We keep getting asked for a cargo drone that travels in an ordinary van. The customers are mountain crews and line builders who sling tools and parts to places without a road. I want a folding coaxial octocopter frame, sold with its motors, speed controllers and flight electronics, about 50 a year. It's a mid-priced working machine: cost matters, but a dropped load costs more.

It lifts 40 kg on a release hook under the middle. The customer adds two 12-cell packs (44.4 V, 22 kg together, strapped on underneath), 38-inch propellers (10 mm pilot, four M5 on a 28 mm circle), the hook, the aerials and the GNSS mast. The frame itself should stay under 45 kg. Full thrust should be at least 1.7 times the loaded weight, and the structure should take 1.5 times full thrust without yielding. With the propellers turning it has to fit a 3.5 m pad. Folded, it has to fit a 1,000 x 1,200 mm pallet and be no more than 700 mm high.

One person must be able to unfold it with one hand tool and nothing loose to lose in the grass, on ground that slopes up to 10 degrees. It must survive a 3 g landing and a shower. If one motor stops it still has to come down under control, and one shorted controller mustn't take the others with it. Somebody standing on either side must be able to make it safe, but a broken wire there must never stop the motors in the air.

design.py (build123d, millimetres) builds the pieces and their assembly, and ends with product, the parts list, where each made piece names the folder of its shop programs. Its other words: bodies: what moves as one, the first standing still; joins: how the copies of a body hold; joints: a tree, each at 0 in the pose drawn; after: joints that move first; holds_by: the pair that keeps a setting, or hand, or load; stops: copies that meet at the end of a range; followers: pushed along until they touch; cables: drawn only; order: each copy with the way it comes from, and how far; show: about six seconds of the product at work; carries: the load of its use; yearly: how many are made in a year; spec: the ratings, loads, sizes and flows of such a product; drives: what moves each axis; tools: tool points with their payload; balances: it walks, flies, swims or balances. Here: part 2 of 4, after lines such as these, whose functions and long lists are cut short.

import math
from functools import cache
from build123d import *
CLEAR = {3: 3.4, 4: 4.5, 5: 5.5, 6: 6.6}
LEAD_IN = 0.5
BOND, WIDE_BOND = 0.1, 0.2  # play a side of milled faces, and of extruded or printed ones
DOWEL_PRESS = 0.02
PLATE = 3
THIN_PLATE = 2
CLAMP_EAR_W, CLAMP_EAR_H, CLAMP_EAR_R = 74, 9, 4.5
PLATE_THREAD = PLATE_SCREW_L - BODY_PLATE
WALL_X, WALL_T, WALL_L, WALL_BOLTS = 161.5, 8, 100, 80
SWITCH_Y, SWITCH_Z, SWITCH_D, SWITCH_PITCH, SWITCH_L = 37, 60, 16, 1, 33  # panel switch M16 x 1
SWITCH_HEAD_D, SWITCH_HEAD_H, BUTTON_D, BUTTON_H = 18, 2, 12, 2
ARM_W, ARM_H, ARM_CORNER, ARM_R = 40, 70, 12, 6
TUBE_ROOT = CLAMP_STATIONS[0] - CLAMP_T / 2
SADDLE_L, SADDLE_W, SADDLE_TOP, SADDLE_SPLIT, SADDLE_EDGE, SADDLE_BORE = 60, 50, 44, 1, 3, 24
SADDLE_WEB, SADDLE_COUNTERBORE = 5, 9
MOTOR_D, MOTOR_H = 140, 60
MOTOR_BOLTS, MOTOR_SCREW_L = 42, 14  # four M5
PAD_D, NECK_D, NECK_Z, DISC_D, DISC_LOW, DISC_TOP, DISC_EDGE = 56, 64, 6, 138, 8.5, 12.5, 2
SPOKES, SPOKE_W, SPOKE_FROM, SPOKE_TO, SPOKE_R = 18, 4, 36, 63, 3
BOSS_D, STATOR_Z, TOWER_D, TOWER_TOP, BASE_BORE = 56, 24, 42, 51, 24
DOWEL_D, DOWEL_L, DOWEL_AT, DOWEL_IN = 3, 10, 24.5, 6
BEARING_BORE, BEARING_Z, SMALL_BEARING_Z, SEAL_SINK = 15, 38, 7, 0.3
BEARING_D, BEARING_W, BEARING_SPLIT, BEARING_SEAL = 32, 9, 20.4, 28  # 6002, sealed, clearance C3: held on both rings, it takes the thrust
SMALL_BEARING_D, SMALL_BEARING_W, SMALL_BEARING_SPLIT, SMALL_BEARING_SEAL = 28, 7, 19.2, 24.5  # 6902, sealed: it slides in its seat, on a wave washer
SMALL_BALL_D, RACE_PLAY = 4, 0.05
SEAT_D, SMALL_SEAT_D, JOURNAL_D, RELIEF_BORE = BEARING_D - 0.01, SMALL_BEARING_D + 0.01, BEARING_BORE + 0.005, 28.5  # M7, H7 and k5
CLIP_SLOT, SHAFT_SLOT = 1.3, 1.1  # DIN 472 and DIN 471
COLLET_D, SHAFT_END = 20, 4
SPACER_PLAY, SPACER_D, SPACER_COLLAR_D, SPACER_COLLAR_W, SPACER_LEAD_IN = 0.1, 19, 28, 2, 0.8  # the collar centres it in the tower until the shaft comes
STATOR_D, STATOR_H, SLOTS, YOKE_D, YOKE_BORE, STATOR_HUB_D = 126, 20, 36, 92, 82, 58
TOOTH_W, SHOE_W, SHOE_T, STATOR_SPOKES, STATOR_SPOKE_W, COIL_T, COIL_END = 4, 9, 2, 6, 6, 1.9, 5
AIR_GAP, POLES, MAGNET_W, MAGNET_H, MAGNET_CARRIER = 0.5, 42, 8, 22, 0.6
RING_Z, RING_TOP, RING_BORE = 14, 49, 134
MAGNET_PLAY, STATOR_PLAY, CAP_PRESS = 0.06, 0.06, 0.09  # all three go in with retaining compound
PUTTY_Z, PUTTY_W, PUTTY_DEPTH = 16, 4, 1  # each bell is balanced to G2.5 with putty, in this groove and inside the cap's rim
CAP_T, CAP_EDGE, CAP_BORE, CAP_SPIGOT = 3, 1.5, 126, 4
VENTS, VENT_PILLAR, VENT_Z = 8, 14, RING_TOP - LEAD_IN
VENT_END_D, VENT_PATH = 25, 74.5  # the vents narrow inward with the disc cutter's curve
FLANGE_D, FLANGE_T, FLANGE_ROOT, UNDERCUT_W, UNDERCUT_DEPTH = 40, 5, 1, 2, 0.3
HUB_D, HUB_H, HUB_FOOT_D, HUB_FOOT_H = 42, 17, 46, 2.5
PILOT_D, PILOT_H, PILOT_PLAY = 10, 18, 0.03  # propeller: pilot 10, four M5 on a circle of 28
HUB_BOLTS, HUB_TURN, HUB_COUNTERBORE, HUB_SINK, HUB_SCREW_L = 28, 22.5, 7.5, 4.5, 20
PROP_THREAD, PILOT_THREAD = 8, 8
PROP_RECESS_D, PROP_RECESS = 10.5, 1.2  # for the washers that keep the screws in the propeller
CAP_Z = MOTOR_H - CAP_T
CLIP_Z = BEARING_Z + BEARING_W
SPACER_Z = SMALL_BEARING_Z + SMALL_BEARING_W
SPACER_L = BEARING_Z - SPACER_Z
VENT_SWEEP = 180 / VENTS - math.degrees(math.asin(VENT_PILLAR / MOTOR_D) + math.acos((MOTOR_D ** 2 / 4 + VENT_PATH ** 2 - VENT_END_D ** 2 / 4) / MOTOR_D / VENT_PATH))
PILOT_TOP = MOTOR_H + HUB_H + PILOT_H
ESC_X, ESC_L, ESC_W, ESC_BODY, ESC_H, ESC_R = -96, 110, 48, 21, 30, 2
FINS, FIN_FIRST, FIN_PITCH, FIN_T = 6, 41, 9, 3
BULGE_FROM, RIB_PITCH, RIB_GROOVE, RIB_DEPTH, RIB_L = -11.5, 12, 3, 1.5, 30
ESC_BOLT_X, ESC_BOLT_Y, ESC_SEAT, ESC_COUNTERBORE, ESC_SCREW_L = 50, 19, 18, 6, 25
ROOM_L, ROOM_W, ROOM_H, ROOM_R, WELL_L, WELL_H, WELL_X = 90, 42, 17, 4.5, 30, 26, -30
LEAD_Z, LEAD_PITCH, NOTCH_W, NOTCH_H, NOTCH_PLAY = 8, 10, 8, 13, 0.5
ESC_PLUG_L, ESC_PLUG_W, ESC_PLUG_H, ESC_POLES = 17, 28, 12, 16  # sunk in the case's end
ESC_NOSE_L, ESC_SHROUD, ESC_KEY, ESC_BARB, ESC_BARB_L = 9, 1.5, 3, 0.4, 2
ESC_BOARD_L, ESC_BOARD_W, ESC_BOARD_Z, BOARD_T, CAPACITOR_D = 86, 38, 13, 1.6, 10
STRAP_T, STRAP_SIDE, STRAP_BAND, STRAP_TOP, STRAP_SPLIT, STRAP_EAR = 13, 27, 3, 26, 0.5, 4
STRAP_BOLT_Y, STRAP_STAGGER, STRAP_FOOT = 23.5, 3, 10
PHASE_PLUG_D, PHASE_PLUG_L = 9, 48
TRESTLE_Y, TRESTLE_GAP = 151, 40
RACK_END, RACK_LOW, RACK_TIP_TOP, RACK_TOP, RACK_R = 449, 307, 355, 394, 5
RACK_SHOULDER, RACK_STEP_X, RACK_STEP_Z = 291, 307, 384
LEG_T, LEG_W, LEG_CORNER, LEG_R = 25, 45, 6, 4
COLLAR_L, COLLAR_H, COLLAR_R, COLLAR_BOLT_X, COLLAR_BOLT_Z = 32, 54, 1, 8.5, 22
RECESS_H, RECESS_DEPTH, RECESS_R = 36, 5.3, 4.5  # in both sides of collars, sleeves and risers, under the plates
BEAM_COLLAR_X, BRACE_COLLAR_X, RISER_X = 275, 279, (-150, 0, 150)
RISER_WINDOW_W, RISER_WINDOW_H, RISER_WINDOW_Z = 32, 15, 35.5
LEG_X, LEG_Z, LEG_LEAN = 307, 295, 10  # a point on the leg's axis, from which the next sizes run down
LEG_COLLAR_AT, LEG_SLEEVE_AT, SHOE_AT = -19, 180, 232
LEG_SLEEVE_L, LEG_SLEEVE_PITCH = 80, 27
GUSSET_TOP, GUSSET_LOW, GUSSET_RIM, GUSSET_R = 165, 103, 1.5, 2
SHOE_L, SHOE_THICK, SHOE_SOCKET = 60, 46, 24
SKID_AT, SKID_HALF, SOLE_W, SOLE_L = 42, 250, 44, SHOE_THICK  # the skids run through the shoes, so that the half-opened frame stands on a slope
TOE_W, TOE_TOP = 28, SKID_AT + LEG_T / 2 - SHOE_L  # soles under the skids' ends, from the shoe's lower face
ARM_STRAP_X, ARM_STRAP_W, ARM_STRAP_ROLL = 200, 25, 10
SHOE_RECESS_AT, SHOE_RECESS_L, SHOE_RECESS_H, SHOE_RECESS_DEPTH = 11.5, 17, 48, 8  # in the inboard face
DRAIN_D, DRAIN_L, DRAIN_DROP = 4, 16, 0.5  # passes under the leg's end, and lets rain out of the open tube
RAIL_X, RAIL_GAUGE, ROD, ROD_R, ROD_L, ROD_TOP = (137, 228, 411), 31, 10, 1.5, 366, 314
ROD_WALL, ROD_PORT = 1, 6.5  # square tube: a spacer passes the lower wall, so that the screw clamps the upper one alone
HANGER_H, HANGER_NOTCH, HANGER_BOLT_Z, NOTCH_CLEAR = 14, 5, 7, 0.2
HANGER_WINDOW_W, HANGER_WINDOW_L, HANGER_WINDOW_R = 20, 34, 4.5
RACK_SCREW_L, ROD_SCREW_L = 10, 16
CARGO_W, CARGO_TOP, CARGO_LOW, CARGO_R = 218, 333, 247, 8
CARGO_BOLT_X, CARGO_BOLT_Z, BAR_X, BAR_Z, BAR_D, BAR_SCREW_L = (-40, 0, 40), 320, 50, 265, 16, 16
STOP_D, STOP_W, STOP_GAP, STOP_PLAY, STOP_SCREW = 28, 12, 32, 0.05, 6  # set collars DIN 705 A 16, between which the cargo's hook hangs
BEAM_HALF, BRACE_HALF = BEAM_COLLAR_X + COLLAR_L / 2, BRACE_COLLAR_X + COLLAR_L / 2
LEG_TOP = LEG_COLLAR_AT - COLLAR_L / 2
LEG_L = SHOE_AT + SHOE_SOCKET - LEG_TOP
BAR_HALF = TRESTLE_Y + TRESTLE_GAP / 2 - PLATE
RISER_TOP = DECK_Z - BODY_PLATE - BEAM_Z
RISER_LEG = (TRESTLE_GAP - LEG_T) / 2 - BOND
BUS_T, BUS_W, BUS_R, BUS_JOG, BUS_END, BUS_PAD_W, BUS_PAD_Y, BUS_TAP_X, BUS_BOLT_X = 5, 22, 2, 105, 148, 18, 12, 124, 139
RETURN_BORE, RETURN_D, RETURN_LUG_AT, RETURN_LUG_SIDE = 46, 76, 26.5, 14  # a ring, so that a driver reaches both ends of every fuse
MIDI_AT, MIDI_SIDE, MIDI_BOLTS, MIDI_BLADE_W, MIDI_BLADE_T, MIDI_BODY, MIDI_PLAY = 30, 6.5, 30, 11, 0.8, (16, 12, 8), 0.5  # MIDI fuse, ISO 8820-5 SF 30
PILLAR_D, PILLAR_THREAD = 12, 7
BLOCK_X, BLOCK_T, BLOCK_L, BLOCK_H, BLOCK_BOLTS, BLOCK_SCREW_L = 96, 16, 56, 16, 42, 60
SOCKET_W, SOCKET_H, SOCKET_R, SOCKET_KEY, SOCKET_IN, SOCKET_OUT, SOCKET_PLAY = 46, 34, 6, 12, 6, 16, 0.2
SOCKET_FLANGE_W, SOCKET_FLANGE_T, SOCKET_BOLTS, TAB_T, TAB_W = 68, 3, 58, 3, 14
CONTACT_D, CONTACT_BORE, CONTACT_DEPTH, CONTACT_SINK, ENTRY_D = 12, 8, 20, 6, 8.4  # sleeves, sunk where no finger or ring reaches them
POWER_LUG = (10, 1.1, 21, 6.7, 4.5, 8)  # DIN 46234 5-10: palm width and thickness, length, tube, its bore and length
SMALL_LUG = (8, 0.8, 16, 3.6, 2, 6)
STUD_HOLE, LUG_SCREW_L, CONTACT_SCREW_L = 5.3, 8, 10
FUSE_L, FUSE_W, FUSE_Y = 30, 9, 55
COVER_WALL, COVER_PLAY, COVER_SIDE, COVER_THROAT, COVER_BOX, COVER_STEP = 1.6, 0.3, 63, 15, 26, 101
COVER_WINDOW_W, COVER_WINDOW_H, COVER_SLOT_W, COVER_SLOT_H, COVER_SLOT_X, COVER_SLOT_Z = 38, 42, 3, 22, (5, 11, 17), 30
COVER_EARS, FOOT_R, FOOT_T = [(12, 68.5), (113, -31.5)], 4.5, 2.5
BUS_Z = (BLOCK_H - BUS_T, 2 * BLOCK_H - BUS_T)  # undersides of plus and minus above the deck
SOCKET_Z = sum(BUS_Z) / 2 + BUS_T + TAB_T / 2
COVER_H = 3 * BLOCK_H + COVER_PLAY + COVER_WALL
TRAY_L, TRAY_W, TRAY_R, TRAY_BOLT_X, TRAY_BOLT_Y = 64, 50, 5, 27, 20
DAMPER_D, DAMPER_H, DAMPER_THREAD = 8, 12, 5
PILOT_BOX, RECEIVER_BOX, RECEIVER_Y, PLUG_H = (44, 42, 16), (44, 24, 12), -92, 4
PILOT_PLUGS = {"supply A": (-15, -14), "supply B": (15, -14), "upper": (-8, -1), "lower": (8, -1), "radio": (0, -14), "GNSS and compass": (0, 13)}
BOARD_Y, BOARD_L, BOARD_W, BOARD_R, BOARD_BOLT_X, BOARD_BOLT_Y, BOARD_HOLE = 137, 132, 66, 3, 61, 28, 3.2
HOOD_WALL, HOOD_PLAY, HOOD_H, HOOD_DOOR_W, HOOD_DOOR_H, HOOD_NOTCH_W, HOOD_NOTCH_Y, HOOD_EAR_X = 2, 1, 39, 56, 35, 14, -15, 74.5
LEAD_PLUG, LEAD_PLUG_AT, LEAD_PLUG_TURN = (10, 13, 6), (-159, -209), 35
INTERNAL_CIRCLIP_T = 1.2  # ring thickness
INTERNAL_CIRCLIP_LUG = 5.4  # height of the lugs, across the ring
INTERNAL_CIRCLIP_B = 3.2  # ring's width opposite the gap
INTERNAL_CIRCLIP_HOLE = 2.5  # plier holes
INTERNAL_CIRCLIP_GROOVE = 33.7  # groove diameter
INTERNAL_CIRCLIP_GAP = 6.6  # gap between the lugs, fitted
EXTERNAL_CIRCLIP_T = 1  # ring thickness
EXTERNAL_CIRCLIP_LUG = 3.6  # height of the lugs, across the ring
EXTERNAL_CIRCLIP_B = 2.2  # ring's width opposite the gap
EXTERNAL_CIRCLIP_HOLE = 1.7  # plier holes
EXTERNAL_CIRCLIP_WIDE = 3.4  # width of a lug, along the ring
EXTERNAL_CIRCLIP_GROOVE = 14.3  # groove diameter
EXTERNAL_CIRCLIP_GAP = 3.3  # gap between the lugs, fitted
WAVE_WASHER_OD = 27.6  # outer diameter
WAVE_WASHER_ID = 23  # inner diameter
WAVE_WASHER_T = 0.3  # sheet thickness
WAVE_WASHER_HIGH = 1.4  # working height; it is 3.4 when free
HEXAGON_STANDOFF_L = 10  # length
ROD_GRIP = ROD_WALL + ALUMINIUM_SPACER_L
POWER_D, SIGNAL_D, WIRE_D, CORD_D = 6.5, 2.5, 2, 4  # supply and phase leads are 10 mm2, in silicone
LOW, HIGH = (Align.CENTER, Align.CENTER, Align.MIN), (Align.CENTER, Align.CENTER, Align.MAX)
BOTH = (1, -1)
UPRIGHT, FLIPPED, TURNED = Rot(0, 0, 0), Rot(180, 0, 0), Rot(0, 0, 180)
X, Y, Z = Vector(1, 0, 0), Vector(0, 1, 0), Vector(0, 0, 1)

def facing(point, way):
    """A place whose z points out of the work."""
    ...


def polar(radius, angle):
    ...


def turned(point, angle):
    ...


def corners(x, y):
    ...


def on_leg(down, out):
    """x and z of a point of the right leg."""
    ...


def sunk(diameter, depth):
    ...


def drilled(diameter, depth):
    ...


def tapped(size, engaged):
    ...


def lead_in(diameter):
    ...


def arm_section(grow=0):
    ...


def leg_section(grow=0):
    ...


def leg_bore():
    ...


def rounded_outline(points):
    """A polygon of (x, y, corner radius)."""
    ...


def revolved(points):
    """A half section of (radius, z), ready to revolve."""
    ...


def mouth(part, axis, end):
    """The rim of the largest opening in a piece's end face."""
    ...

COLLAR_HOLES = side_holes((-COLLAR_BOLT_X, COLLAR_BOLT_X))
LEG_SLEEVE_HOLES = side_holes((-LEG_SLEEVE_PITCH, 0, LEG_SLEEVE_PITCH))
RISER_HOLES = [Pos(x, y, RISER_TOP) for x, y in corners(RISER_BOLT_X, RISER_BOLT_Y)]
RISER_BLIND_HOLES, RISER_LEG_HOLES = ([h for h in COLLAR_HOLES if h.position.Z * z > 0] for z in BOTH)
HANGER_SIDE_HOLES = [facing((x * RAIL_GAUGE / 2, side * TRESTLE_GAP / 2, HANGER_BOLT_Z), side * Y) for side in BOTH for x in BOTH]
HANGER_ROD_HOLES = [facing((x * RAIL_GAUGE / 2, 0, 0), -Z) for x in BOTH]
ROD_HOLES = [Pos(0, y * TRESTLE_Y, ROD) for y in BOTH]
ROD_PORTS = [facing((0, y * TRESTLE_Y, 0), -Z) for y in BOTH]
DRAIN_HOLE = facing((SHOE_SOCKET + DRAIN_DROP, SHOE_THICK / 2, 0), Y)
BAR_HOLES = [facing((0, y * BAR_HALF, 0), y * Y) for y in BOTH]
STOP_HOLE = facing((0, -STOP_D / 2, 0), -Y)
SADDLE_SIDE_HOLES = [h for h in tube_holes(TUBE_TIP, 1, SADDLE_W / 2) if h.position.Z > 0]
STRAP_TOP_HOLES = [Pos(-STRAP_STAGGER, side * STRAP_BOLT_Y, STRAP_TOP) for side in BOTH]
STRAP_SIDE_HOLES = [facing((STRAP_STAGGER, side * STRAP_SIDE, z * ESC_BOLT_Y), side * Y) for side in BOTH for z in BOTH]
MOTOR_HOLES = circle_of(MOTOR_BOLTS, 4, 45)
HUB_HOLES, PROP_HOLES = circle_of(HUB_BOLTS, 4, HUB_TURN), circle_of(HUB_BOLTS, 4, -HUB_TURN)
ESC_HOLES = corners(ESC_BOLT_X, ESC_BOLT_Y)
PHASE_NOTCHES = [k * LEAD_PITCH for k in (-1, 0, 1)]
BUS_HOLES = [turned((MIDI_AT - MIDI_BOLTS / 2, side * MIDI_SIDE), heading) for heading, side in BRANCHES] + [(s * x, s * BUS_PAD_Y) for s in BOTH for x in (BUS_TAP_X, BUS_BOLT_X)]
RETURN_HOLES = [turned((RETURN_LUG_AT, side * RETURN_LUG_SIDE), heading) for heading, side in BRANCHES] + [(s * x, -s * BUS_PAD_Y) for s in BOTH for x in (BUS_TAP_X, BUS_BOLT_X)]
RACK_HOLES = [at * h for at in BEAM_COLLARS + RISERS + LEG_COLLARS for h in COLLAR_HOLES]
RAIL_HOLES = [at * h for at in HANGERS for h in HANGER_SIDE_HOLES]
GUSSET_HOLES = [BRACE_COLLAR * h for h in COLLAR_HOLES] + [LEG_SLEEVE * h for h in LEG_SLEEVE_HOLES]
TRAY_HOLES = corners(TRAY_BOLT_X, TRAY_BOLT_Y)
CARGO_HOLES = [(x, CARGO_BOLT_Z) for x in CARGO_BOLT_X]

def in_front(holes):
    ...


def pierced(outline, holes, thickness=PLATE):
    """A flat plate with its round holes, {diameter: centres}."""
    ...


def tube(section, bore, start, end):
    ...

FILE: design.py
@cache
def make_motor_saddle():
    with BuildPart() as saddle:
        with BuildSketch(Plane.YZ) as section:
            with Locations((0, SADDLE_SPLIT / 2)):
                Rectangle(SADDLE_W, SADDLE_TOP - SADDLE_SPLIT / 2, align=(Align.CENTER, Align.MIN))
            chamfer(section.vertices().group_by(Axis.Y)[-1], SADDLE_EDGE)
            add(arm_section(BOND), mode=Mode.SUBTRACT)
        extrude(amount=SADDLE_L / 2, both=True)
        with Locations((0, 0, SADDLE_TOP)):
            sunk(SADDLE_BORE, SADDLE_TOP)
            with Locations(*MOTOR_HOLES):
                sunk(CLEAR[5], SADDLE_WEB)
                with Locations((0, 0, -SADDLE_WEB)):
                    sunk(SADDLE_COUNTERBORE, SADDLE_TOP)
        with Locations(*SADDLE_SIDE_HOLES):
            sunk(CLEAR[4], SADDLE_W / 4)
    return saddle.part


# ---- Motors

def base_profile():
    tower, bore, groove, disc, c = (TOWER_D - STATOR_PLAY) / 2, SEAT_D / 2, INTERNAL_CIRCLIP_GROOVE / 2, DISC_D / 2, LEAD_IN
    relief, seat, floor = RELIEF_BORE / 2, SMALL_SEAT_D / 2, SMALL_BEARING_Z - WAVE_WASHER_HIGH
    return [(BASE_BORE / 2, 0), (PAD_D / 2, 0), (NECK_D / 2, NECK_Z), (disc - DISC_EDGE, DISC_LOW), (disc, DISC_LOW + DISC_EDGE), (disc, DISC_TOP),
            (BOSS_D / 2, DISC_TOP), (BOSS_D / 2, STATOR_Z), (tower, STATOR_Z), (tower, TOWER_TOP - c), (tower - c, TOWER_TOP), (bore + c, TOWER_TOP), (bore, TOWER_TOP - c),
            (bore, CLIP_Z + CLIP_SLOT), (groove, CLIP_Z + CLIP_SLOT), (groove, CLIP_Z), (bore, CLIP_Z), (bore, BEARING_Z), (relief, BEARING_Z),
            (relief, SPACER_Z + 3 * c), (seat, SPACER_Z + c), (seat, floor), (BASE_BORE / 2, floor)]


def base_window():
    with BuildSketch() as window:
        Circle(SPOKE_TO)
        Circle(SPOKE_FROM, mode=Mode.SUBTRACT)
        with Locations((SPOKE_W / 2 / math.sin(math.pi / SPOKES), 0)):
            Polygon((0, 0), polar(MOTOR_D, -180 / SPOKES), polar(MOTOR_D, 180 / SPOKES), align=None, mode=Mode.INTERSECT)
        fillet(window.vertices().filter_by(lambda v: abs(v.Y) > 1), SPOKE_R)
    return window.sketch


@cache
def make_motor_base():
    with BuildPart() as base:
        revolve(revolved(base_profile()), Axis.Z)
        with BuildSketch():
            with PolarLocations(0, SPOKES):
                add(base_window())
        extrude(amount=DISC_TOP, mode=Mode.SUBTRACT)
        with Locations(*[facing(p, -Z) for p in MOTOR_HOLES]):
            tapped(5, MOTOR_SCREW_L - SADDLE_WEB)
        with Locations((DOWEL_AT, 0, STATOR_Z)):
            drilled(DOWEL_D - DOWEL_PRESS, DOWEL_IN + 1)
    return base.part


def cap_profile():
    rim, spigot, low = MOTOR_D / 2, (RING_BORE + CAP_PRESS) / 2, RING_TOP - CAP_SPIGOT
    return [(PILOT_D / 2, CAP_Z), (CAP_BORE / 2, CAP_Z), (CAP_BORE / 2, low), (spigot - LEAD_IN, low), (spigot, low + LEAD_IN), (spigot, RING_TOP), (rim, RING_TOP),
            (rim, MOTOR_H - CAP_EDGE), (rim - CAP_EDGE, MOTOR_H), (PILOT_D / 2, MOTOR_H)]


@cache
def make_bell_cap():
    with BuildPart() as cap:
        revolve(revolved(cap_profile()), Axis.Z)
        with BuildSketch(Plane.XY.offset(VENT_Z)):  # the spigot stays whole under the vents
            with PolarLocations(0, VENTS):
                SlotArc(Edge.make_circle(VENT_PATH, start_angle=-VENT_SWEEP, end_angle=VENT_SWEEP), VENT_END_D)
        extrude(amount=CAP_Z - VENT_Z, mode=Mode.SUBTRACT)
        with Locations(*[(x, y, MOTOR_H) for x, y in HUB_HOLES]):
            sunk(CLEAR[4], CAP_T)
    return cap.part


def ring_profile(bore, outside, low, top, edge=0.3):
    a, b = bore / 2, outside / 2
    return [(a + edge, low), (b - edge, low), (b, low + edge), (b, top - edge), (b - edge, top), (a + edge, top), (a, top - edge), (a, low + edge)]


FLUX_RING = (RING_BORE, MOTOR_D, RING_Z, RING_TOP)


@cache
def make_flux_ring():
    with BuildPart() as ring:
        revolve(revolved(ring_profile(*FLUX_RING)), Axis.Z)
        with Locations((0, 0, PUTTY_Z + PUTTY_W)):
            sunk(RING_BORE + 2 * PUTTY_DEPTH, PUTTY_W)
    return ring.part


def spacer_profile():
    """From its middle."""
    end, bore, c = SPACER_L / 2, (BEARING_BORE + SPACER_PLAY) / 2, SPACER_LEAD_IN
    half = [(SPACER_COLLAR_D / 2, SPACER_COLLAR_W / 2), (SPACER_D / 2, SPACER_COLLAR_W / 2), (SPACER_D / 2, end), (bore + c, end), (bore, end - c)]
    return half + [(r, -z) for r, z in reversed(half)]


@cache
def make_inner_spacer():
    with BuildPart() as spacer:
        revolve(revolved(spacer_profile()), Axis.Z)
    return spacer.part


def shaft_profile():
    journal, pilot, c = JOURNAL_D / 2, (PILOT_D - PILOT_PLAY) / 2, LEAD_IN
    return [(0, SHAFT_END), (journal - c, SHAFT_END), (journal, SHAFT_END + c), (journal, CLIP_Z), (COLLET_D / 2, CLIP_Z), (COLLET_D / 2, CAP_Z - FLANGE_T),
            (FLANGE_D / 2, CAP_Z - FLANGE_T), (FLANGE_D / 2, CAP_Z), (pilot, CAP_Z), (pilot, PILOT_TOP - c), (pilot - c, PILOT_TOP), (0, PILOT_TOP)]


@cache
def make_rotor_shaft():
    with BuildPart() as shaft:
        with BuildSketch(Plane.XZ):
            Polygon(*shaft_profile(), align=None)
            with Locations((BEARING_BORE / 2 - UNDERCUT_DEPTH + UNDERCUT_W, CLIP_Z - UNDERCUT_W / 2)):
                SlotOverall(2 * UNDERCUT_W, UNDERCUT_W, mode=Mode.SUBTRACT)
            with Locations((EXTERNAL_CIRCLIP_GROOVE / 2, SMALL_BEARING_Z)):
                Rectangle(SHAFT_SLOT, SHAFT_SLOT, align=(Align.MIN, Align.MAX), mode=Mode.SUBTRACT)
        revolve(axis=Axis.Z)
        fillet(shaft.edges().filter_by(GeomType.CIRCLE).filter_by_position(Axis.Z, CAP_Z - FLANGE_T, CAP_Z - FLANGE_T).sort_by(SortBy.RADIUS)[0], FLANGE_ROOT)
        with Locations((0, 0, PILOT_TOP)):
            tapped(5, PILOT_THREAD)
        with Locations(*[(x, y, CAP_Z) for x, y in HUB_HOLES]):
            sunk(4, FLANGE_T)
    return shaft.part


def hub_profile():
    r, foot, bore, c = HUB_D / 2, HUB_FOOT_D / 2, PILOT_D / 2, LEAD_IN
    return [(bore + c, 0), (foot, 0), (foot, HUB_FOOT_H), (r, HUB_FOOT_H), (r, HUB_H - c), (r - c, HUB_H), (bore, HUB_H), (bore, c)]


@cache
def make_propeller_hub():
    with BuildPart() as hub:
        revolve(revolved(hub_profile()), Axis.Z)
        with Locations(*[(x, y, HUB_H) for x, y in HUB_HOLES]):
            sunk(CLEAR[4], HUB_H)
            sunk(HUB_COUNTERBORE, HUB_SINK)
        with Locations(*[(x, y, HUB_H) for x, y in PROP_HOLES]):
            tapped(5, PROP_THREAD)
            sunk(PROP_RECESS_D, PROP_RECESS)
    return hub.part


@cache
def make_stator_core():
    with BuildPart() as core:
        with BuildSketch():
            Circle(YOKE_D / 2)
            Circle(YOKE_BORE / 2, mode=Mode.SUBTRACT)
            Circle(STATOR_HUB_D / 2)
            with PolarLocations((STATOR_HUB_D + YOKE_BORE) / 4, STATOR_SPOKES):
                Rectangle((YOKE_D - STATOR_HUB_D) / 2, STATOR_SPOKE_W)
            with PolarLocations((YOKE_D + STATOR_D) / 4 - 1, SLOTS):
                Rectangle((STATOR_D - YOKE_D) / 2, TOOTH_W)
            with PolarLocations(STATOR_D / 2, SLOTS):
                Rectangle(2 * SHOE_T, SHOE_W)
            Circle(STATOR_D / 2, mode=Mode.INTERSECT)
            Circle(TOWER_D / 2, mode=Mode.SUBTRACT)
        extrude(amount=STATOR_H)
        with Locations(facing((DOWEL_AT, 0, 0), -Z)):
            sunk(DOWEL_D + BOND, DOWEL_L - DOWEL_IN + LEAD_IN)
    return core.part


@cache
def make_stator_winding():
    start, length = YOKE_D / 2 + 0.5, (STATOR_D - YOKE_D) / 2 - SHOE_T - 1
    with BuildPart() as coil:
        with BuildSketch(Plane.YZ.offset(start)):
            with Locations((0, STATOR_H / 2)):
                Rectangle(TOOTH_W + 2 * COIL_T, STATOR_H + 2 * COIL_END)
                chamfer(vertices(), COIL_T)
                Rectangle(TOOTH_W, STATOR_H, mode=Mode.SUBTRACT)
        extrude(amount=length)
    with BuildPart() as winding:
        with PolarLocations(0, SLOTS):
            add(coil.part)
        with BuildSketch(Plane.XY.offset(1 - COIL_END)):  # the links between the coils
            Circle(start + 2)
            Circle(start - 2, mode=Mode.SUBTRACT)
        extrude(amount=COIL_END - 2)
    return winding.part


@cache
def make_magnet_ring():
    outside, inside = (RING_BORE - MAGNET_PLAY) / 2, STATOR_D / 2 + AIR_GAP
    with BuildPart() as magnets:
        with BuildSketch():
            Circle(outside + MAGNET_CARRIER)
            Circle(outside - MAGNET_CARRIER, mode=Mode.SUBTRACT)
            with PolarLocations(outside, POLES):
                Rectangle(2 * (outside - inside), MAGNET_W)
            Circle(outside, mode=Mode.INTERSECT)
        extrude(amount=MAGNET_H)
    return magnets.part


def plain_ring(bore, outside, height):
    with BuildPart() as part:
        Cylinder(outside / 2, height, align=LOW)
        Cylinder(bore / 2, height, align=LOW, mode=Mode.SUBTRACT)
    return part.part


def outer_ring(split, seal, outside, width):
    with BuildPart() as outer:
        add(plain_ring(split + 0.2, outside, width))
        with Locations((0, 0, 0), (0, 0, width)):  # the seals lie below the ring's faces
            Cylinder(seal / 2, 2 * SEAL_SINK, mode=Mode.SUBTRACT)
    return outer.part


@cache
def make_bearing_outer_ring():
    return outer_ring(BEARING_SPLIT, BEARING_SEAL, BEARING_D, BEARING_W)


@cache
def make_bearing_inner_ring():
    return plain_ring(BEARING_BORE, BEARING_SPLIT, BEARING_W)


def ball_row(grow, mode):
    with Locations((0, 0, SMALL_BEARING_W / 2)):
        Torus((BEARING_BORE + SMALL_BEARING_D) / 4, SMALL_BALL_D / 2 + grow, mode=mode)


@cache
def make_small_bearing_outer_ring():
    with BuildPart() as outer:
        add(outer_ring(SMALL_BEARING_SPLIT, SMALL_BEARING_SEAL, SMALL_BEARING_D, SMALL_BEARING_W))
        ball_row(0, Mode.ADD)
    return outer.part


@cache
def make_small_bearing_inner_ring():
    with BuildPart() as inner:
        add(plain_ring(BEARING_BORE, SMALL_BEARING_SPLIT, SMALL_BEARING_W))
        ball_row(RACE_PLAY, Mode.SUBTRACT)
    return inner.part


def wave_washer_helper(radius):
    turns = [math.radians(10 * i) for i in range(36)]
    wave = (WAVE_WASHER_HIGH - WAVE_WASHER_T) / 2
    return Edge.make_spline([(radius * math.cos(a), radius * math.sin(a), wave + wave * math.cos(3 * a)) for a in turns], periodic=True)


@cache
def make_wave_washer_washer():
    with BuildPart() as washer:
        sheet = Face.make_surface_from_curves(wave_washer_helper(WAVE_WASHER_ID / 2), wave_washer_helper(WAVE_WASHER_OD / 2))  # the waved underside
        extrude(sheet, amount=WAVE_WASHER_T, dir=(0, 0, 1))
    return washer.part


def make_internal_circlip_ring():
    outer = INTERNAL_CIRCLIP_GROOVE / 2  # it presses on the groove's floor
    reach, across = outer - INTERNAL_CIRCLIP_LUG + INTERNAL_CIRCLIP_HOLE, INTERNAL_CIRCLIP_GAP / 2 + INTERNAL_CIRCLIP_HOLE  # a plier hole from the middle of the ring, and of the gap
    turn = math.asin(across / reach)
    with BuildPart() as ring:
        with BuildSketch() as flat:
            Circle(outer + INTERNAL_CIRCLIP_B)
            with Locations((0, -0.2 * INTERNAL_CIRCLIP_B)):
                Circle(outer - 0.8 * INTERNAL_CIRCLIP_B, mode=Mode.SUBTRACT)  # off centre: the ring thins towards its lugs
            with Locations(Location((0, 0, 0), (0, 0, math.degrees(turn)))):
                with Locations((-INTERNAL_CIRCLIP_GAP / 4, -outer)):
                    Rectangle(2 * INTERNAL_CIRCLIP_HOLE + INTERNAL_CIRCLIP_GAP / 2, 2 * INTERNAL_CIRCLIP_LUG)
            mirror(about=Plane.YZ)
            Circle(outer, mode=Mode.INTERSECT)
            Rectangle(INTERNAL_CIRCLIP_GAP, 2 * outer, align=(Align.CENTER, Align.MAX), mode=Mode.SUBTRACT)
            fillet(flat.vertices(), 0.2 * INTERNAL_CIRCLIP_B)
            with Locations(*[(side * across, -reach * math.cos(turn)) for side in (-1, 1)]):
                Circle(INTERNAL_CIRCLIP_HOLE / 2, mode=Mode.SUBTRACT)  # for the pliers
        extrude(amount=INTERNAL_CIRCLIP_T)
    return ring.part


@cache
def make_external_circlip_ring():
    inner = EXTERNAL_CIRCLIP_GROOVE / 2  # it sits on the groove's floor
    across = EXTERNAL_CIRCLIP_GAP / 2 + EXTERNAL_CIRCLIP_WIDE / 2  # from the middle to a plier hole
    with BuildPart() as ring:
        with BuildSketch() as flat:
            with Locations((0, 0.2 * EXTERNAL_CIRCLIP_B)):
                Circle(inner + 0.8 * EXTERNAL_CIRCLIP_B)  # off centre: the ring thins towards its lugs
            with Locations((-across, -0.6 * inner), (across, -0.6 * inner)):
                Rectangle(EXTERNAL_CIRCLIP_WIDE, inner + EXTERNAL_CIRCLIP_LUG, align=(Align.CENTER, Align.MAX))
            Circle(inner + EXTERNAL_CIRCLIP_LUG, mode=Mode.INTERSECT)
            Circle(inner, mode=Mode.SUBTRACT)
            Rectangle(EXTERNAL_CIRCLIP_GAP, inner + 2 * EXTERNAL_CIRCLIP_LUG, align=(Align.CENTER, Align.MAX), mode=Mode.SUBTRACT)
            fillet(flat.vertices(), 0.15 * EXTERNAL_CIRCLIP_B)
            down = math.sqrt((inner + EXTERNAL_CIRCLIP_LUG - EXTERNAL_CIRCLIP_HOLE) ** 2 - across**2)
            with Locations((-across, -down), (across, -down)):
                Circle(EXTERNAL_CIRCLIP_HOLE / 2, mode=Mode.SUBTRACT)  # for the pliers
        extrude(amount=EXTERNAL_CIRCLIP_T)
    return ring.part


@cache
def make_dowel(diameter, length):
    with BuildPart() as dowel:
        Cylinder(diameter / 2, length, align=LOW)
        chamfer(dowel.edges().filter_by(GeomType.CIRCLE), 0.1 * diameter)
    return dowel.part


# ---- Speed controllers

@cache
def make_controller_case():
    with BuildPart() as case:
        with BuildSketch():
            RectangleRounded(ESC_L, ESC_W, ESC_R)
        extrude(amount=ESC_H)
        with BuildSketch(Plane.XY.offset(ESC_BODY)):
            with Locations((BULGE_FROM, 0)):
                Rectangle(ESC_L, 2 * ESC_W, align=(Align.MIN, Align.CENTER))
            with Locations(*[(FIN_FIRST - k * FIN_PITCH, 0) for k in range(FINS)]):
                Rectangle(FIN_T, 2 * ESC_W, mode=Mode.SUBTRACT)
        extrude(amount=ESC_H, mode=Mode.SUBTRACT)
        with BuildSketch(Plane.XY.offset(ESC_H)):
            with Locations(*[(WELL_X - RIB_GROOVE, k * RIB_PITCH) for k in (-1, 0, 1)]):
                SlotOverall(RIB_L, RIB_GROOVE)
        extrude(amount=-RIB_DEPTH, mode=Mode.SUBTRACT)
        with BuildSketch():
            RectangleRounded(ROOM_L, ROOM_W, ROOM_R)
        extrude(amount=ROOM_H, mode=Mode.SUBTRACT)
        with BuildSketch():
            with Locations((WELL_X, 0)):
                RectangleRounded(WELL_L, ROOM_W, ROOM_R)
        extrude(amount=WELL_H, mode=Mode.SUBTRACT)
        with Locations(*[(ESC_L / 2, y) for y in PHASE_NOTCHES]):
            Box(ESC_L - ROOM_L + 2, NOTCH_W, NOTCH_H, align=LOW, mode=Mode.SUBTRACT)
        with Locations((-ESC_L / 2, 0)):
            Box(ESC_L - ROOM_L + 2, ESC_PLUG_W + 2 * NOTCH_PLAY, NOTCH_H, align=LOW, mode=Mode.SUBTRACT)
        with Locations(*[(x, y, ESC_H) for x, y in ESC_HOLES]):
            sunk(CLEAR[3], ESC_H)
            sunk(ESC_COUNTERBORE, ESC_H - ESC_SEAT)
    return case.part


ESC_PLUG = Pos(-ESC_BOARD_L / 2, 0, ESC_BOARD_Z - ESC_PLUG_H / 2 - NOTCH_PLAY)


@cache
def make_controller_plug():
    """One corner of the nose is cut off as its key, and a catch on each side snaps into the socket."""
    width, height = ESC_PLUG_W - 2 * ESC_SHROUD, ESC_PLUG_H - 2 * ESC_SHROUD
    with BuildPart() as plug:
        with BuildSketch(Plane.YZ):
            RectangleRounded(ESC_PLUG_W, ESC_PLUG_H, ESC_SHROUD)
        extrude(amount=-ESC_PLUG_L)
        with BuildSketch(Plane.YZ) as nose:
            Rectangle(width, height)
            chamfer(nose.vertices().group_by(Axis.X)[-1].sort_by(Axis.Y)[-1], ESC_KEY)
        extrude(amount=ESC_NOSE_L)
        with BuildSketch():
            start, side = ESC_NOSE_L / 2, width / 2
            Polygon((start, -side - ESC_BARB), (start + ESC_BARB_L, -side), (start + ESC_BARB_L, side), (start, side + ESC_BARB), align=None)
        extrude(amount=ESC_BARB_L / 2, both=True)
    return plug.part


@cache
def make_controller_board():
    plug = make_controller_plug()
    with BuildPart() as board:
        with BuildSketch(Plane.XY.offset(ESC_BOARD_Z)):
            RectangleRounded(ESC_BOARD_L, ESC_BOARD_W, ROOM_R)
        extrude(amount=BOARD_T)
        with Locations((14, 0, ESC_BOARD_Z + BOARD_T)):  # transistors, against the case
            with GridLocations(14, 12, 4, 3):
                Box(11, 10, ROOM_H - ESC_BOARD_Z - BOARD_T, align=LOW)
        with Locations(*[(WELL_X, k * RIB_PITCH, ESC_BOARD_Z + BOARD_T + CAPACITOR_D / 2 - 0.3) for k in (-1, 0, 1)]):
            Cylinder(CAPACITOR_D / 2, WELL_L - 6, rotation=(0, 90, 0))
        with Locations((0, 0, ESC_BOARD_Z)):  # processor and gate driver
            with GridLocations(20, 0, 2, 1):
                Box(9, 9, 1.4, align=HIGH)
        with Locations(*[(ESC_BOARD_L / 2 - 5, y, ESC_BOARD_Z) for y in PHASE_NOTCHES]):  # solder posts
            Box(6, NOTCH_W, 2 * (ESC_BOARD_Z - LEAD_Z), align=HIGH)
        with Locations((-ESC_BOARD_L / 2, 0, ESC_BOARD_Z)):  # the socket
            Box(ESC_NOSE_L + 2 * ESC_SHROUD, ESC_PLUG_W, ESC_PLUG_H + NOTCH_PLAY, align=(Align.MIN, Align.CENTER, Align.MAX))
        add(ESC_PLUG * plug, mode=Mode.SUBTRACT)
    return board.part


@cache
def make_controller_plate():
    with BuildSketch() as outline:
        RectangleRounded(ESC_L, ESC_W, ESC_R)
    return pierced(outline.sketch, {CLEAR[3]: ESC_HOLES}, THIN_PLATE)


@cache
def make_controller_collar():
    with BuildPart() as collar:
        with BuildSketch(Plane.YZ) as section:
            with Locations((0, STRAP_TOP)):
                Rectangle(2 * STRAP_SIDE, STRAP_TOP + ARM_H / 2 + STRAP_BAND, align=(Align.CENTER, Align.MAX))
            chamfer(section.vertices().group_by(Axis.Y)[0], STRAP_FOOT + STRAP_BAND)
            add(arm_section(), mode=Mode.SUBTRACT)
            Rectangle(ARM_W, ARM_H, align=(Align.CENTER, Align.MIN), mode=Mode.SUBTRACT)
        extrude(amount=STRAP_T / 2, both=True)
        with Locations(*STRAP_TOP_HOLES):
            tapped(3, RACK_SCREW_L - STRAP_EAR - STRAP_SPLIT)
        with Locations(*STRAP_SIDE_HOLES):
            sunk(3, STRAP_SIDE / 2)
    return collar.part


@cache
def make_collar_cap():
    low, top = STRAP_TOP + STRAP_SPLIT, ARM_H / 2 + STRAP_BAND
    crown = ARM_W / 2 - ARM_CORNER + 2
    right = [(STRAP_SIDE, low, LEAD_IN), (STRAP_SIDE, low + STRAP_EAR, LEAD_IN), (crown + top - low - STRAP_EAR, low + STRAP_EAR, CLAMP_EAR_R), (crown, top, CLAMP_EAR_R)]
    with BuildPart() as cap:
        with BuildSketch(Plane.YZ):
            add(rounded_outline(right + [(-y, z, r) for y, z, r in reversed(right)]))
            add(arm_section(), mode=Mode.SUBTRACT)
        extrude(amount=STRAP_T / 2, both=True)
        with Locations(*[h * Pos(0, 0, STRAP_SPLIT + STRAP_EAR) for h in STRAP_TOP_HOLES]):
            sunk(CLEAR[3], STRAP_EAR)
    return cap.part

# ---- Rack and legs

@cache
def make_rack_plate():
    """Own y is the height above the floor."""
    r = ROD_R + NOTCH_CLEAR
    outside, inside = (RAIL_GAUGE + ROD) / 2 + NOTCH_CLEAR, (RAIL_GAUGE - ROD) / 2
    notch = [(-outside, RACK_LOW, 1), (-outside, ROD_TOP + NOTCH_CLEAR, r), (-inside, ROD_TOP + NOTCH_CLEAR, 1), (-inside, ROD_TOP + HANGER_NOTCH, r)]
    notch += [(-x, z, radius) for x, z, radius in reversed(notch)]
    rails = [[(x + dx, z, radius) for dx, z, radius in notch] for x in RAIL_X]
    lobe = on_leg(LEG_COLLAR_AT + COLLAR_L / 2, -COLLAR_H / 2 - GUSSET_RIM)
    heel = lobe[0] + (RACK_LOW - lobe[1]) / math.tan(math.radians(LEG_LEAN))
    leg = [(lobe[0] - RACK_R, RACK_LOW, GUSSET_R), (*lobe, GUSSET_R), (heel, RACK_LOW, RACK_R)]
    top = [(RACK_END, RACK_LOW, RACK_R), (RACK_END, RACK_TIP_TOP, RACK_R), (RACK_STEP_X, RACK_STEP_Z, RACK_R), (RACK_SHOULDER, RACK_TOP, RACK_R)]
    right = rails[0] + rails[1] + leg + rails[2] + top
    outline = rounded_outline(right + [(-x, z, radius) for x, z, radius in reversed(right)])
    return pierced(outline, {CLEAR[4]: in_front(RACK_HOLES), CLEAR[3]: in_front(RAIL_HOLES), CLEAR[5]: CARGO_HOLES})


@cache
def make_leg_gusset():
    half, foot, start = COLLAR_H / 2 + GUSSET_RIM, LEG_SLEEVE_AT + LEG_SLEEVE_L / 2, BRACE_COLLAR_X - COLLAR_L / 2
    edge = lambda z, side: (LEG_X + (LEG_Z - z) * math.tan(math.radians(LEG_LEAN)) + side * half / math.cos(math.radians(LEG_LEAN)), z)
    points = [(start, GUSSET_TOP), (start, GUSSET_LOW), edge(GUSSET_LOW, -1), on_leg(foot, -half), on_leg(foot, half), edge(GUSSET_TOP, 1)]
    return pierced(rounded_outline([(*p, GUSSET_R) for p in points]), {CLEAR[4]: in_front(GUSSET_HOLES)})


@cache
def make_cargo_plate():
    with BuildSketch() as outline:
        with Locations((0, (CARGO_TOP + CARGO_LOW) / 2)):
            RectangleRounded(CARGO_W, CARGO_TOP - CARGO_LOW, CARGO_R)
    return pierced(outline.sketch, {CLEAR[5]: CARGO_HOLES, CLEAR[6]: [(x * BAR_X, BAR_Z) for x in BOTH]})


@cache
def make_cargo_bar():
    with BuildPart() as bar:
        Cylinder(BAR_D / 2, 2 * BAR_HALF, rotation=(90, 0, 0))
        with Locations(*BAR_HOLES):
            tapped(6, BAR_SCREW_L - PLATE)
    return bar.part


@cache
def make_bar_collar():
    with BuildPart() as stop:
        revolve(revolved(ring_profile(BAR_D + STOP_PLAY, STOP_D, -STOP_W / 2, STOP_W / 2, LEAD_IN)), Axis.Z)
        with Locations(STOP_HOLE):
            sunk(STOP_SCREW, STOP_D / 2)
    return stop.part


@cache
def make_beam_tube():
    return tube(leg_section, leg_bore, -BEAM_HALF, BEAM_HALF)


@cache
def make_brace_tube():
    return tube(leg_section, leg_bore, -BRACE_HALF, BRACE_HALF)


@cache
def make_leg_tube():
    return tube(leg_section, leg_bore, LEG_TOP, LEG_TOP + LEG_L)


@cache
def make_skid_tube():
    return tube(leg_section, leg_bore, -SKID_HALF, SKID_HALF)


def side_recesses():
    with BuildSketch() as recesses:
        with GridLocations(TRESTLE_GAP, 0, 2, 1):
            RectangleRounded(2 * RECESS_DEPTH, RECESS_H, RECESS_R)
    return recesses.sketch


def collar_section():
    with BuildSketch() as section:
        RectangleRounded(TRESTLE_GAP, COLLAR_H, COLLAR_R)
        add(side_recesses(), mode=Mode.SUBTRACT)
        add(leg_section(WIDE_BOND), mode=Mode.SUBTRACT)
    return section.sketch


def collar(length, holes):
    with BuildPart() as part:
        with BuildSketch(Plane.YZ):
            add(collar_section())
        extrude(amount=length / 2, both=True)
        with Locations(*holes):
            tapped(4, RACK_SCREW_L - PLATE)
    return part.part


@cache
def make_rack_collar():
    return collar(COLLAR_L, COLLAR_HOLES)


@cache
def make_leg_sleeve():
    return collar(LEG_SLEEVE_L, LEG_SLEEVE_HOLES)


@cache
def make_riser():
    """A fork that stays on the body: it straddles the beam between two rack plates, and its screws are reached from outside."""
    with BuildPart() as riser:
        with BuildSketch(Plane.YZ) as section:
            with Locations((0, (RISER_TOP - COLLAR_H / 2) / 2)):
                RectangleRounded(TRESTLE_GAP, RISER_TOP + COLLAR_H / 2, COLLAR_R)
            add(leg_section(BOND), mode=Mode.SUBTRACT)
            Rectangle(LEG_T + 2 * BOND, COLLAR_H, align=(Align.CENTER, Align.MAX), mode=Mode.SUBTRACT)
            chamfer([v for v in section.vertices().group_by(Axis.Y)[0] if abs(v.X) < LEG_T / 2 + 1], 2 * LEAD_IN)
            add(side_recesses(), mode=Mode.SUBTRACT)
            with Locations((0, RISER_WINDOW_Z)):
                RectangleRounded(RISER_WINDOW_W, RISER_WINDOW_H, RECESS_R, mode=Mode.SUBTRACT)
        extrude(amount=COLLAR_L / 2, both=True)
        with Locations(*RISER_BLIND_HOLES):
            tapped(4, RACK_SCREW_L - PLATE)
        with Locations(*RISER_LEG_HOLES):
            sunk(4, RISER_LEG)
        with Locations(*RISER_HOLES):
            tapped(4, PLATE_THREAD)
    return riser.part


def shoe_recess():
    with BuildSketch() as recess:
        with Locations((SHOE_RECESS_AT, 0)):
            RectangleRounded(SHOE_RECESS_L, SHOE_RECESS_H, RECESS_R)
    return recess.sketch


@cache
def make_leg_shoe():
    with BuildPart() as shoe:
        with BuildSketch(Plane.XZ):
            with Locations((SHOE_L / 2, 0)):
                RectangleRounded(SHOE_L, COLLAR_H, COLLAR_R)
        extrude(amount=SHOE_THICK / 2, both=True)
        with BuildSketch(Plane.YZ):
            add(leg_section(BOND))
        extrude(amount=SHOE_SOCKET, mode=Mode.SUBTRACT)
        with BuildSketch(Plane.XZ.offset(-SHOE_THICK / 2)):
            with Locations((SKID_AT, 0)):
                add(leg_section(BOND))
        extrude(amount=SHOE_THICK, mode=Mode.SUBTRACT)
        chamfer(mouth(shoe, Axis.X, 0) + mouth(shoe, Axis.Y, -1), LEAD_IN)
        with BuildSketch(Plane.XZ.offset(-SHOE_THICK / 2)):
            add(shoe_recess())
        extrude(amount=SHOE_RECESS_DEPTH, mode=Mode.SUBTRACT)
        with Locations(DRAIN_HOLE):
            drilled(DRAIN_D, DRAIN_L)
    return shoe.part


def sole_height(out=0):
    return on_leg(SHOE_AT + SHOE_L, out)[1] / math.cos(math.radians(LEG_LEAN))


def level_wedge(top, width):
    with BuildPart() as wedge:
        with BuildSketch(Plane.XZ):
            Polygon((top, -width / 2), *[(sole_height(z), z) for z in (-width / 2, width / 2)], (top, width / 2), align=None)
        extrude(amount=SOLE_L / 2, both=True)
    return wedge.part


@cache
def make_sole():
    """A wedge that stands level under the leaning shoe."""
    return level_wedge(0, SOLE_W)


@cache
def make_toe():
    """The same under a skid's end."""
    return level_wedge(TOE_TOP, TOE_W)


@cache
def make_arm_strap():
    """Wound up on its brace, as it flies; on the road it holds a folded arm."""
    with BuildPart() as strap:
        with BuildSketch(Plane.YZ):
            add(leg_section(ARM_STRAP_ROLL))
            add(leg_section(WIDE_BOND), mode=Mode.SUBTRACT)  # its sewn eye is bonded to the tube
        extrude(amount=ARM_STRAP_W / 2, both=True)
    return strap.part


@cache
def make_rod_hanger():
    with BuildPart() as hanger:
        with BuildSketch():
            RectangleRounded(RAIL_GAUGE + ROD, TRESTLE_GAP, COLLAR_R)
            RectangleRounded(HANGER_WINDOW_W, HANGER_WINDOW_L, HANGER_WINDOW_R, mode=Mode.SUBTRACT)
        extrude(amount=HANGER_H)
        Box(RAIL_GAUGE - ROD, TRESTLE_GAP, HANGER_NOTCH, align=LOW, mode=Mode.SUBTRACT)
        with Locations(*HANGER_SIDE_HOLES):
            tapped(3, RACK_SCREW_L - PLATE)
        with Locations(*HANGER_ROD_HOLES):
            tapped(3, ROD_SCREW_L - ROD_GRIP)
    return hanger.part


@cache
def make_rack_rod():
    with BuildPart() as rod:
        with BuildSketch(Plane.XZ):
            with Locations((0, ROD / 2)):
                RectangleRounded(ROD, ROD, ROD_R)
                offset(amount=-ROD_WALL, mode=Mode.SUBTRACT)
        extrude(amount=ROD_L / 2, both=True)
        with Locations(*ROD_HOLES):
            sunk(CLEAR[3], 2 * ROD_WALL)
        with Locations(*ROD_PORTS):
            sunk(ROD_PORT, 2 * ROD_WALL)
    return rod.part


# ---- Power and avionics

def bus_strap():
    """From the hub out to the pad that takes a tap and a pack contact, and back."""
    side, near, far = BUS_W / 2, BUS_PAD_Y - BUS_PAD_W / 2, BUS_PAD_Y + BUS_PAD_W / 2
    return [(BUS_TAP_X - near - side, -side), (BUS_TAP_X, near), (BUS_END, near), (BUS_END, far), (BUS_JOG + far - side, far), (BUS_JOG, side)]


@cache
def make_busbar():
    """Plus: the hub stops short of the fuses' bodies, which leaves necks of 60 mm2 for 210 A each."""
    x, y = turned((MIDI_AT - MIDI_BODY[0] / 2 - MIDI_PLAY, -MIDI_SIDE - MIDI_BODY[1] / 2 - MIDI_PLAY), 45)
    start = x - y + BUS_W / 2
    half = [(x, -y), (start, -BUS_W / 2), *bus_strap(), (start, BUS_W / 2), (x, y), (y, x), (-y, x)]
    return pierced(rounded_outline([(s * x, s * y, BUS_R) for s in BOTH for x, y in half]), {5: BUS_HOLES}, BUS_T)


@cache
def make_return_busbar():
    with BuildSketch() as outline:
        add(rounded_outline([(s * x, -s * y, BUS_R) for s in BOTH for x, y in reversed(bus_strap())]))
        Circle(RETURN_D / 2)
        fillet(outline.vertices().filter_by(lambda v: abs(v.X) < RETURN_D / 2 and abs(v.Y) > 1), BUS_R)
    return pierced(outline.sketch, {5: RETURN_HOLES, RETURN_BORE: [(0, 0)]}, BUS_T)


@cache
def make_branch_fuse():
    with BuildPart() as fuse:
        with Locations((0, 0, MIDI_BLADE_T / 2)):
            Box(*MIDI_BODY)
        fillet(fuse.edges().filter_by(Axis.Z), 1.5)
        with BuildSketch():
            SlotCenterToCenter(MIDI_BOLTS, MIDI_BLADE_W)
            with GridLocations(MIDI_BOLTS, 0, 2, 1):
                Circle(STUD_HOLE / 2, mode=Mode.SUBTRACT)
        extrude(amount=MIDI_BLADE_T)
    return fuse.part


@cache
def make_fuse_pillar():
    with BuildPart() as pillar:
        Cylinder(PILLAR_D / 2, BLOCK_H, align=LOW)
        with Locations(FLIPPED, Pos(0, 0, BLOCK_H)):
            sunk(5, PILLAR_THREAD)
    return pillar.part


def cover_outline(inset=0):
    """Round the hub, between two arms' clamps, and on to the side wall."""
    corner = (TUBE_ROOT - 2 * COVER_PLAY - inset) * math.sqrt(2)
    side, throat, box, end = COVER_SIDE - inset, COVER_THROAT - inset, COVER_BOX - inset, WALL_X - WALL_T / 2 - COVER_PLAY
    half = [(COVER_PLAY / 2, side), (corner - side, side), (corner - throat, throat), (COVER_STEP, throat), (COVER_STEP, box), (end, box)]
    with BuildSketch() as outline:
        Polygon(*[(x, -y) for x, y in half], *reversed(half), align=None)
    return outline.sketch


def ears(centres, heading):
    """Lugs that lie on standoffs; each reaches to its wall along the heading."""
    with BuildSketch(Plane.XY.offset(HEXAGON_STANDOFF_L)) as lugs:
        for centre, angle in zip(centres, heading):
            with Locations(Pos(*centre) * Rot(0, 0, angle)):
                Circle(FOOT_R)
                Rectangle(FOOT_R + 2, 2 * FOOT_R, align=(Align.MIN, Align.CENTER))
                Circle(CLEAR[3] / 2, mode=Mode.SUBTRACT)
    return lugs.sketch


@cache
def make_busbar_cover():
    with BuildPart() as cover:
        extrude(cover_outline(), amount=COVER_H)
        extrude(cover_outline(COVER_WALL), amount=COVER_H - COVER_WALL, mode=Mode.SUBTRACT)
        with Locations((BLOCK_X, 0)):
            Box(BLOCK_T + 2 * COVER_PLAY, BLOCK_L, COVER_H - COVER_WALL, align=LOW, mode=Mode.SUBTRACT)
        with Locations(*[Rot(0, 0, 45 * side) * Pos(TUBE_ROOT, 0) for side in BOTH]):  # for the leads, against the tubes' mouths
            Box(4 * COVER_WALL, COVER_WINDOW_W, COVER_WINDOW_H, align=LOW, mode=Mode.SUBTRACT)
        with Locations((BUS_TAP_X, 0)):
            Box(2 * WIRE_D, BLOCK_L, BUS_Z[1] + 2 * BUS_T, align=LOW, mode=Mode.SUBTRACT)
        with Locations(*[(x, 0, COVER_SLOT_Z) for x in COVER_SLOT_X]):  # vents for the fuses
            Box(COVER_SLOT_W, 2 * COVER_SIDE, COVER_SLOT_H, mode=Mode.SUBTRACT)
        extrude(ears(COVER_EARS, (-90, 90)), amount=FOOT_T)
    return cover.part


@cache
def make_avionics_hood():
    inside = BOARD_L + 2 * HOOD_PLAY, BOARD_W + 2 * HOOD_PLAY, BOARD_R + HOOD_PLAY
    with BuildPart() as hood:
        with BuildSketch():
            RectangleRounded(inside[0] + 2 * HOOD_WALL, inside[1] + 2 * HOOD_WALL, inside[2] + HOOD_WALL)
        extrude(amount=HOOD_H)
        with BuildSketch():
            RectangleRounded(*inside)
        extrude(amount=HOOD_H - HOOD_WALL, mode=Mode.SUBTRACT)
        with Locations((0, -BOARD_W / 2)):  # the leads leave toward the body's middle and the arms; the weather side is shut
            Box(HOOD_DOOR_W, 4 * HOOD_WALL, HOOD_DOOR_H, align=LOW, mode=Mode.SUBTRACT)
        with Locations((0, HOOD_NOTCH_Y)):
            Box(2 * HOOD_EAR_X, HOOD_NOTCH_W, HOOD_DOOR_H, align=LOW, mode=Mode.SUBTRACT)
        with Locations(*[(x, y, HOOD_H) for x, y in TRAY_HOLES]):
            sunk(CLEAR[3], HOOD_WALL)
        extrude(ears([(x * HOOD_EAR_X, 0) for x in BOTH], (180, 0)), amount=FOOT_T)
    return hood.part


@cache
def make_busbar_block():
    with BuildPart() as block:
        with BuildSketch():
            RectangleRounded(BLOCK_T, BLOCK_L, BUS_R)
            with GridLocations(0, BLOCK_BOLTS, 1, 2):
                Circle(CLEAR[4] / 2, mode=Mode.SUBTRACT)
        extrude(amount=BLOCK_H)
        with Locations((0, 0, BLOCK_H)):
            Box(BLOCK_T, BUS_W + 2 * SOCKET_PLAY, BUS_T, align=HIGH, mode=Mode.SUBTRACT)
    return block.part


CONTACTS = [(side * BUS_PAD_Y, z + BUS_T + TAB_T / 2) for side, z in zip(BOTH, BUS_Z)]


@cache
def make_pack_socket():
    """The pack's plug goes over the keyed nose, and its pins through the two entries."""
    with BuildPart() as socket:
        with BuildSketch(Plane.YZ.offset(-WALL_T / 2 - SOCKET_IN)):
            with Locations((0, SOCKET_Z)):
                RectangleRounded(SOCKET_W, SOCKET_H, SOCKET_R)
        extrude(amount=SOCKET_IN + WALL_T)
        with BuildSketch(Plane.YZ.offset(WALL_T / 2)):
            with Locations((0, SOCKET_Z)):
                RectangleRounded(SOCKET_FLANGE_W, SOCKET_H + 4, SOCKET_R)
                with GridLocations(SOCKET_BOLTS, 0, 2, 1):
                    Circle(CLEAR[3] / 2, mode=Mode.SUBTRACT)
        extrude(amount=SOCKET_FLANGE_T)
        with BuildSketch(Plane.YZ.offset(WALL_T / 2)) as nose:
            with Locations((0, SOCKET_Z)):
                Rectangle(SOCKET_W, SOCKET_H)
            chamfer(nose.vertices().group_by(Axis.X)[-1].sort_by(Axis.Y)[-1], SOCKET_KEY)
            fillet(nose.vertices(), SOCKET_R)
        extrude(amount=SOCKET_OUT)
        with Locations(*[facing((WALL_T / 2 + SOCKET_OUT, y, z), X) for y, z in CONTACTS]):
            sunk(ENTRY_D, CONTACT_SINK)
            with Locations((0, 0, -CONTACT_SINK)):
                sunk(CONTACT_D, SOCKET_IN + WALL_T + SOCKET_OUT)
    return socket.part


@cache
def make_socket_contact():
    back, front, bolt = -WALL_T / 2 - SOCKET_IN, WALL_T / 2 + SOCKET_OUT - CONTACT_SINK, BUS_BOLT_X - WALL_X
    with BuildPart() as contact:
        with BuildSketch(Plane.YZ.offset(back)):
            Circle(CONTACT_D / 2)
        extrude(amount=front - back)
        with Locations(facing((front, 0, 0), X)):
            sunk(CONTACT_BORE, CONTACT_DEPTH)
            lead_in(CONTACT_BORE)
        with Locations((back, 0, 0)):
            Box(back - bolt + TAB_W / 2, TAB_W, TAB_T, align=(Align.MAX, Align.CENTER, Align.CENTER))
        with Locations((bolt, 0, TAB_T / 2)):
            sunk(CLEAR[5], TAB_T)
    return contact.part


def lug_end(sizes):
    width, _, length, barrel, _, _ = sizes
    return length - width / 2, 0, barrel / 2


def lug(sizes):
    width, thick, _, barrel, bore, crimp = sizes
    end = lug_end(sizes)[0]
    with BuildPart() as part:
        with BuildSketch():
            Circle(width / 2)
            Polygon((0, -width / 2), (width / 2, -width / 2), (end - crimp + 1, -bore / 3), (end - crimp + 1, bore / 3), (width / 2, width / 2), (0, width / 2), align=None)
            Circle(STUD_HOLE / 2, mode=Mode.SUBTRACT)
        extrude(amount=thick)
        with BuildSketch(Plane.YZ.offset(end)):
            with Locations((0, barrel / 2 + 0.05)):
                Circle(barrel / 2)
                Circle(bore / 2, mode=Mode.SUBTRACT)
        extrude(amount=-crimp)
    return part.part


@cache
def make_power_lug():
    return lug(POWER_LUG)


@cache
def make_small_lug():
    return lug(SMALL_LUG)


@cache
def make_arming_switch():
    with BuildPart() as switch:
        Cylinder(SWITCH_HEAD_D / 2, SWITCH_HEAD_H, align=LOW)
        chamfer(switch.faces().sort_by(Axis.Z)[-1].edges(), 1)
        Cylinder(BUTTON_D / 2, SWITCH_HEAD_H + BUTTON_H, align=LOW)
        Cylinder(SWITCH_D / 2, WALL_T, align=HIGH)
        Cylinder(SWITCH_D / 2 - SWITCH_PITCH, SWITCH_L, align=HIGH)
    return switch.part


@cache
def make_pilot_tray():
    with BuildSketch() as outline:
        RectangleRounded(TRAY_L, TRAY_W, TRAY_R)
    return pierced(outline.sketch, {CLEAR[3]: TRAY_HOLES}, THIN_PLATE)


@cache
def make_damper():
    with BuildPart() as damper:
        Cylinder(DAMPER_D / 2, DAMPER_H, align=LOW)
        with Locations(FLIPPED, Pos(0, 0, DAMPER_H)):
            sunk(3, DAMPER_THREAD)
    return damper.part


def module(box, plugs):
    """An electronic unit in its case, with a keyed plug in each socket."""
    with BuildPart() as unit:
        Box(*box, align=LOW)
        fillet(unit.edges().filter_by(Axis.Z), 3)
        chamfer(unit.faces().sort_by(Axis.Z)[-1].edges(), 1)
        with Locations(*[(x, y, box[2]) for x, y in plugs]):
            Box(12, 5, PLUG_H, align=LOW)
    return unit.part


@cache
def make_flight_controller():
    return module(PILOT_BOX, PILOT_PLUGS.values())


@cache
def make_receiver():
    return module(RECEIVER_BOX, [(0, 0)])


@cache
def make_avionics_board():
    with BuildSketch() as outline:
        RectangleRounded(BOARD_L, BOARD_W, BOARD_R)
    return pierced(outline.sketch, {BOARD_HOLE: corners(BOARD_BOLT_X, BOARD_BOLT_Y)}, BOARD_T)


@cache
def make_lead_plug():
    length, width, height = LEAD_PLUG
    with BuildPart() as plug:
        Box(*LEAD_PLUG, align=LOW)
        with Locations(*[(0, y * (width / 2 - 2), height) for y in BOTH]):  # the keys
            Box(length, 1, 1, align=LOW)
        with Locations(*[(-length / 2, y * 2.5, height / 2) for y in (-1.5, -0.5, 0.5, 1.5)]):
            Box(length, 1.2, 1.2, mode=Mode.SUBTRACT)
    return plug.part


@cache
def make_phase_plug():
    with BuildPart() as plug:
        Cylinder(PHASE_PLUG_D / 2, PHASE_PLUG_L)
        chamfer(plug.edges().filter_by(GeomType.CIRCLE), 3, 0.8, reference=plug.faces().filter_by(GeomType.CYLINDER)[0])
        Cylinder(POWER_D / 2, PHASE_PLUG_L, mode=Mode.SUBTRACT)
    return plug.part


@cache
def make_tap_fuse():
    with BuildPart() as holder:
        Box(FUSE_L, FUSE_W, FUSE_W, align=LOW)
        fillet(holder.edges().filter_by(Axis.X), 1.5)
    return holder.part


# ---- Standard parts

BUTTON = {3: (5.7, 1.65, 2), 4: (7.6, 2.2, 2.5), 5: (9.5, 2.75, 3), 6: (10.5, 3.3, 4)}  # ISO 7380: head, its height, key
CAP_HEAD = {3: (5.5, 3, 2.5), 4: (7, 4, 3), 5: (8.5, 5, 4)}  # ISO 4762
LOCK_NUT = {4: (7, 3.2, 5), 5: (8, 4.7, 6.2), 8: (13, 6.8, 9.2)}  # ISO 10511: flats, height of the hexagon, height
WASHER_T = 1.6
WASHER = {6: (6.4, 12), 8: (8.4, 16)}  # ISO 7089


def keyed(shape, top, key, depth):
    with BuildPart() as screw:
        revolve(revolved(shape), Axis.Z)
        with BuildSketch(Plane.XY.offset(top)):
            RegularPolygon(key / 2, 6, major_radius=False)
        extrude(amount=-depth, mode=Mode.SUBTRACT)
    return screw.part


def shank(size, length):
    return [(0, -length), (0.38 * size, -length), (size / 2, 0.12 * size - length), (size / 2, 0)]


@cache
def make_button_screw(size, length):
    head, high, key = BUTTON[size]
    return keyed(shank(size, length) + [(head / 2, 0), (head / 2, 0.2 * high), (0.4 * head, 0.65 * high), (0.62 * key, high), (0, high)], high, key, 0.6 * high)


@cache
def make_cap_screw(size, length):
    head, high, key = CAP_HEAD[size]
    return keyed(shank(size, length) + [(head / 2, 0), (head / 2, 0.9 * high), (0.45 * head, high), (0, high)], high, key, 0.55 * high)


@cache
def make_set_screw(size, length):
    return keyed(shank(size, length) + [(0, 0)], 0, size / 2, 0.4 * length)
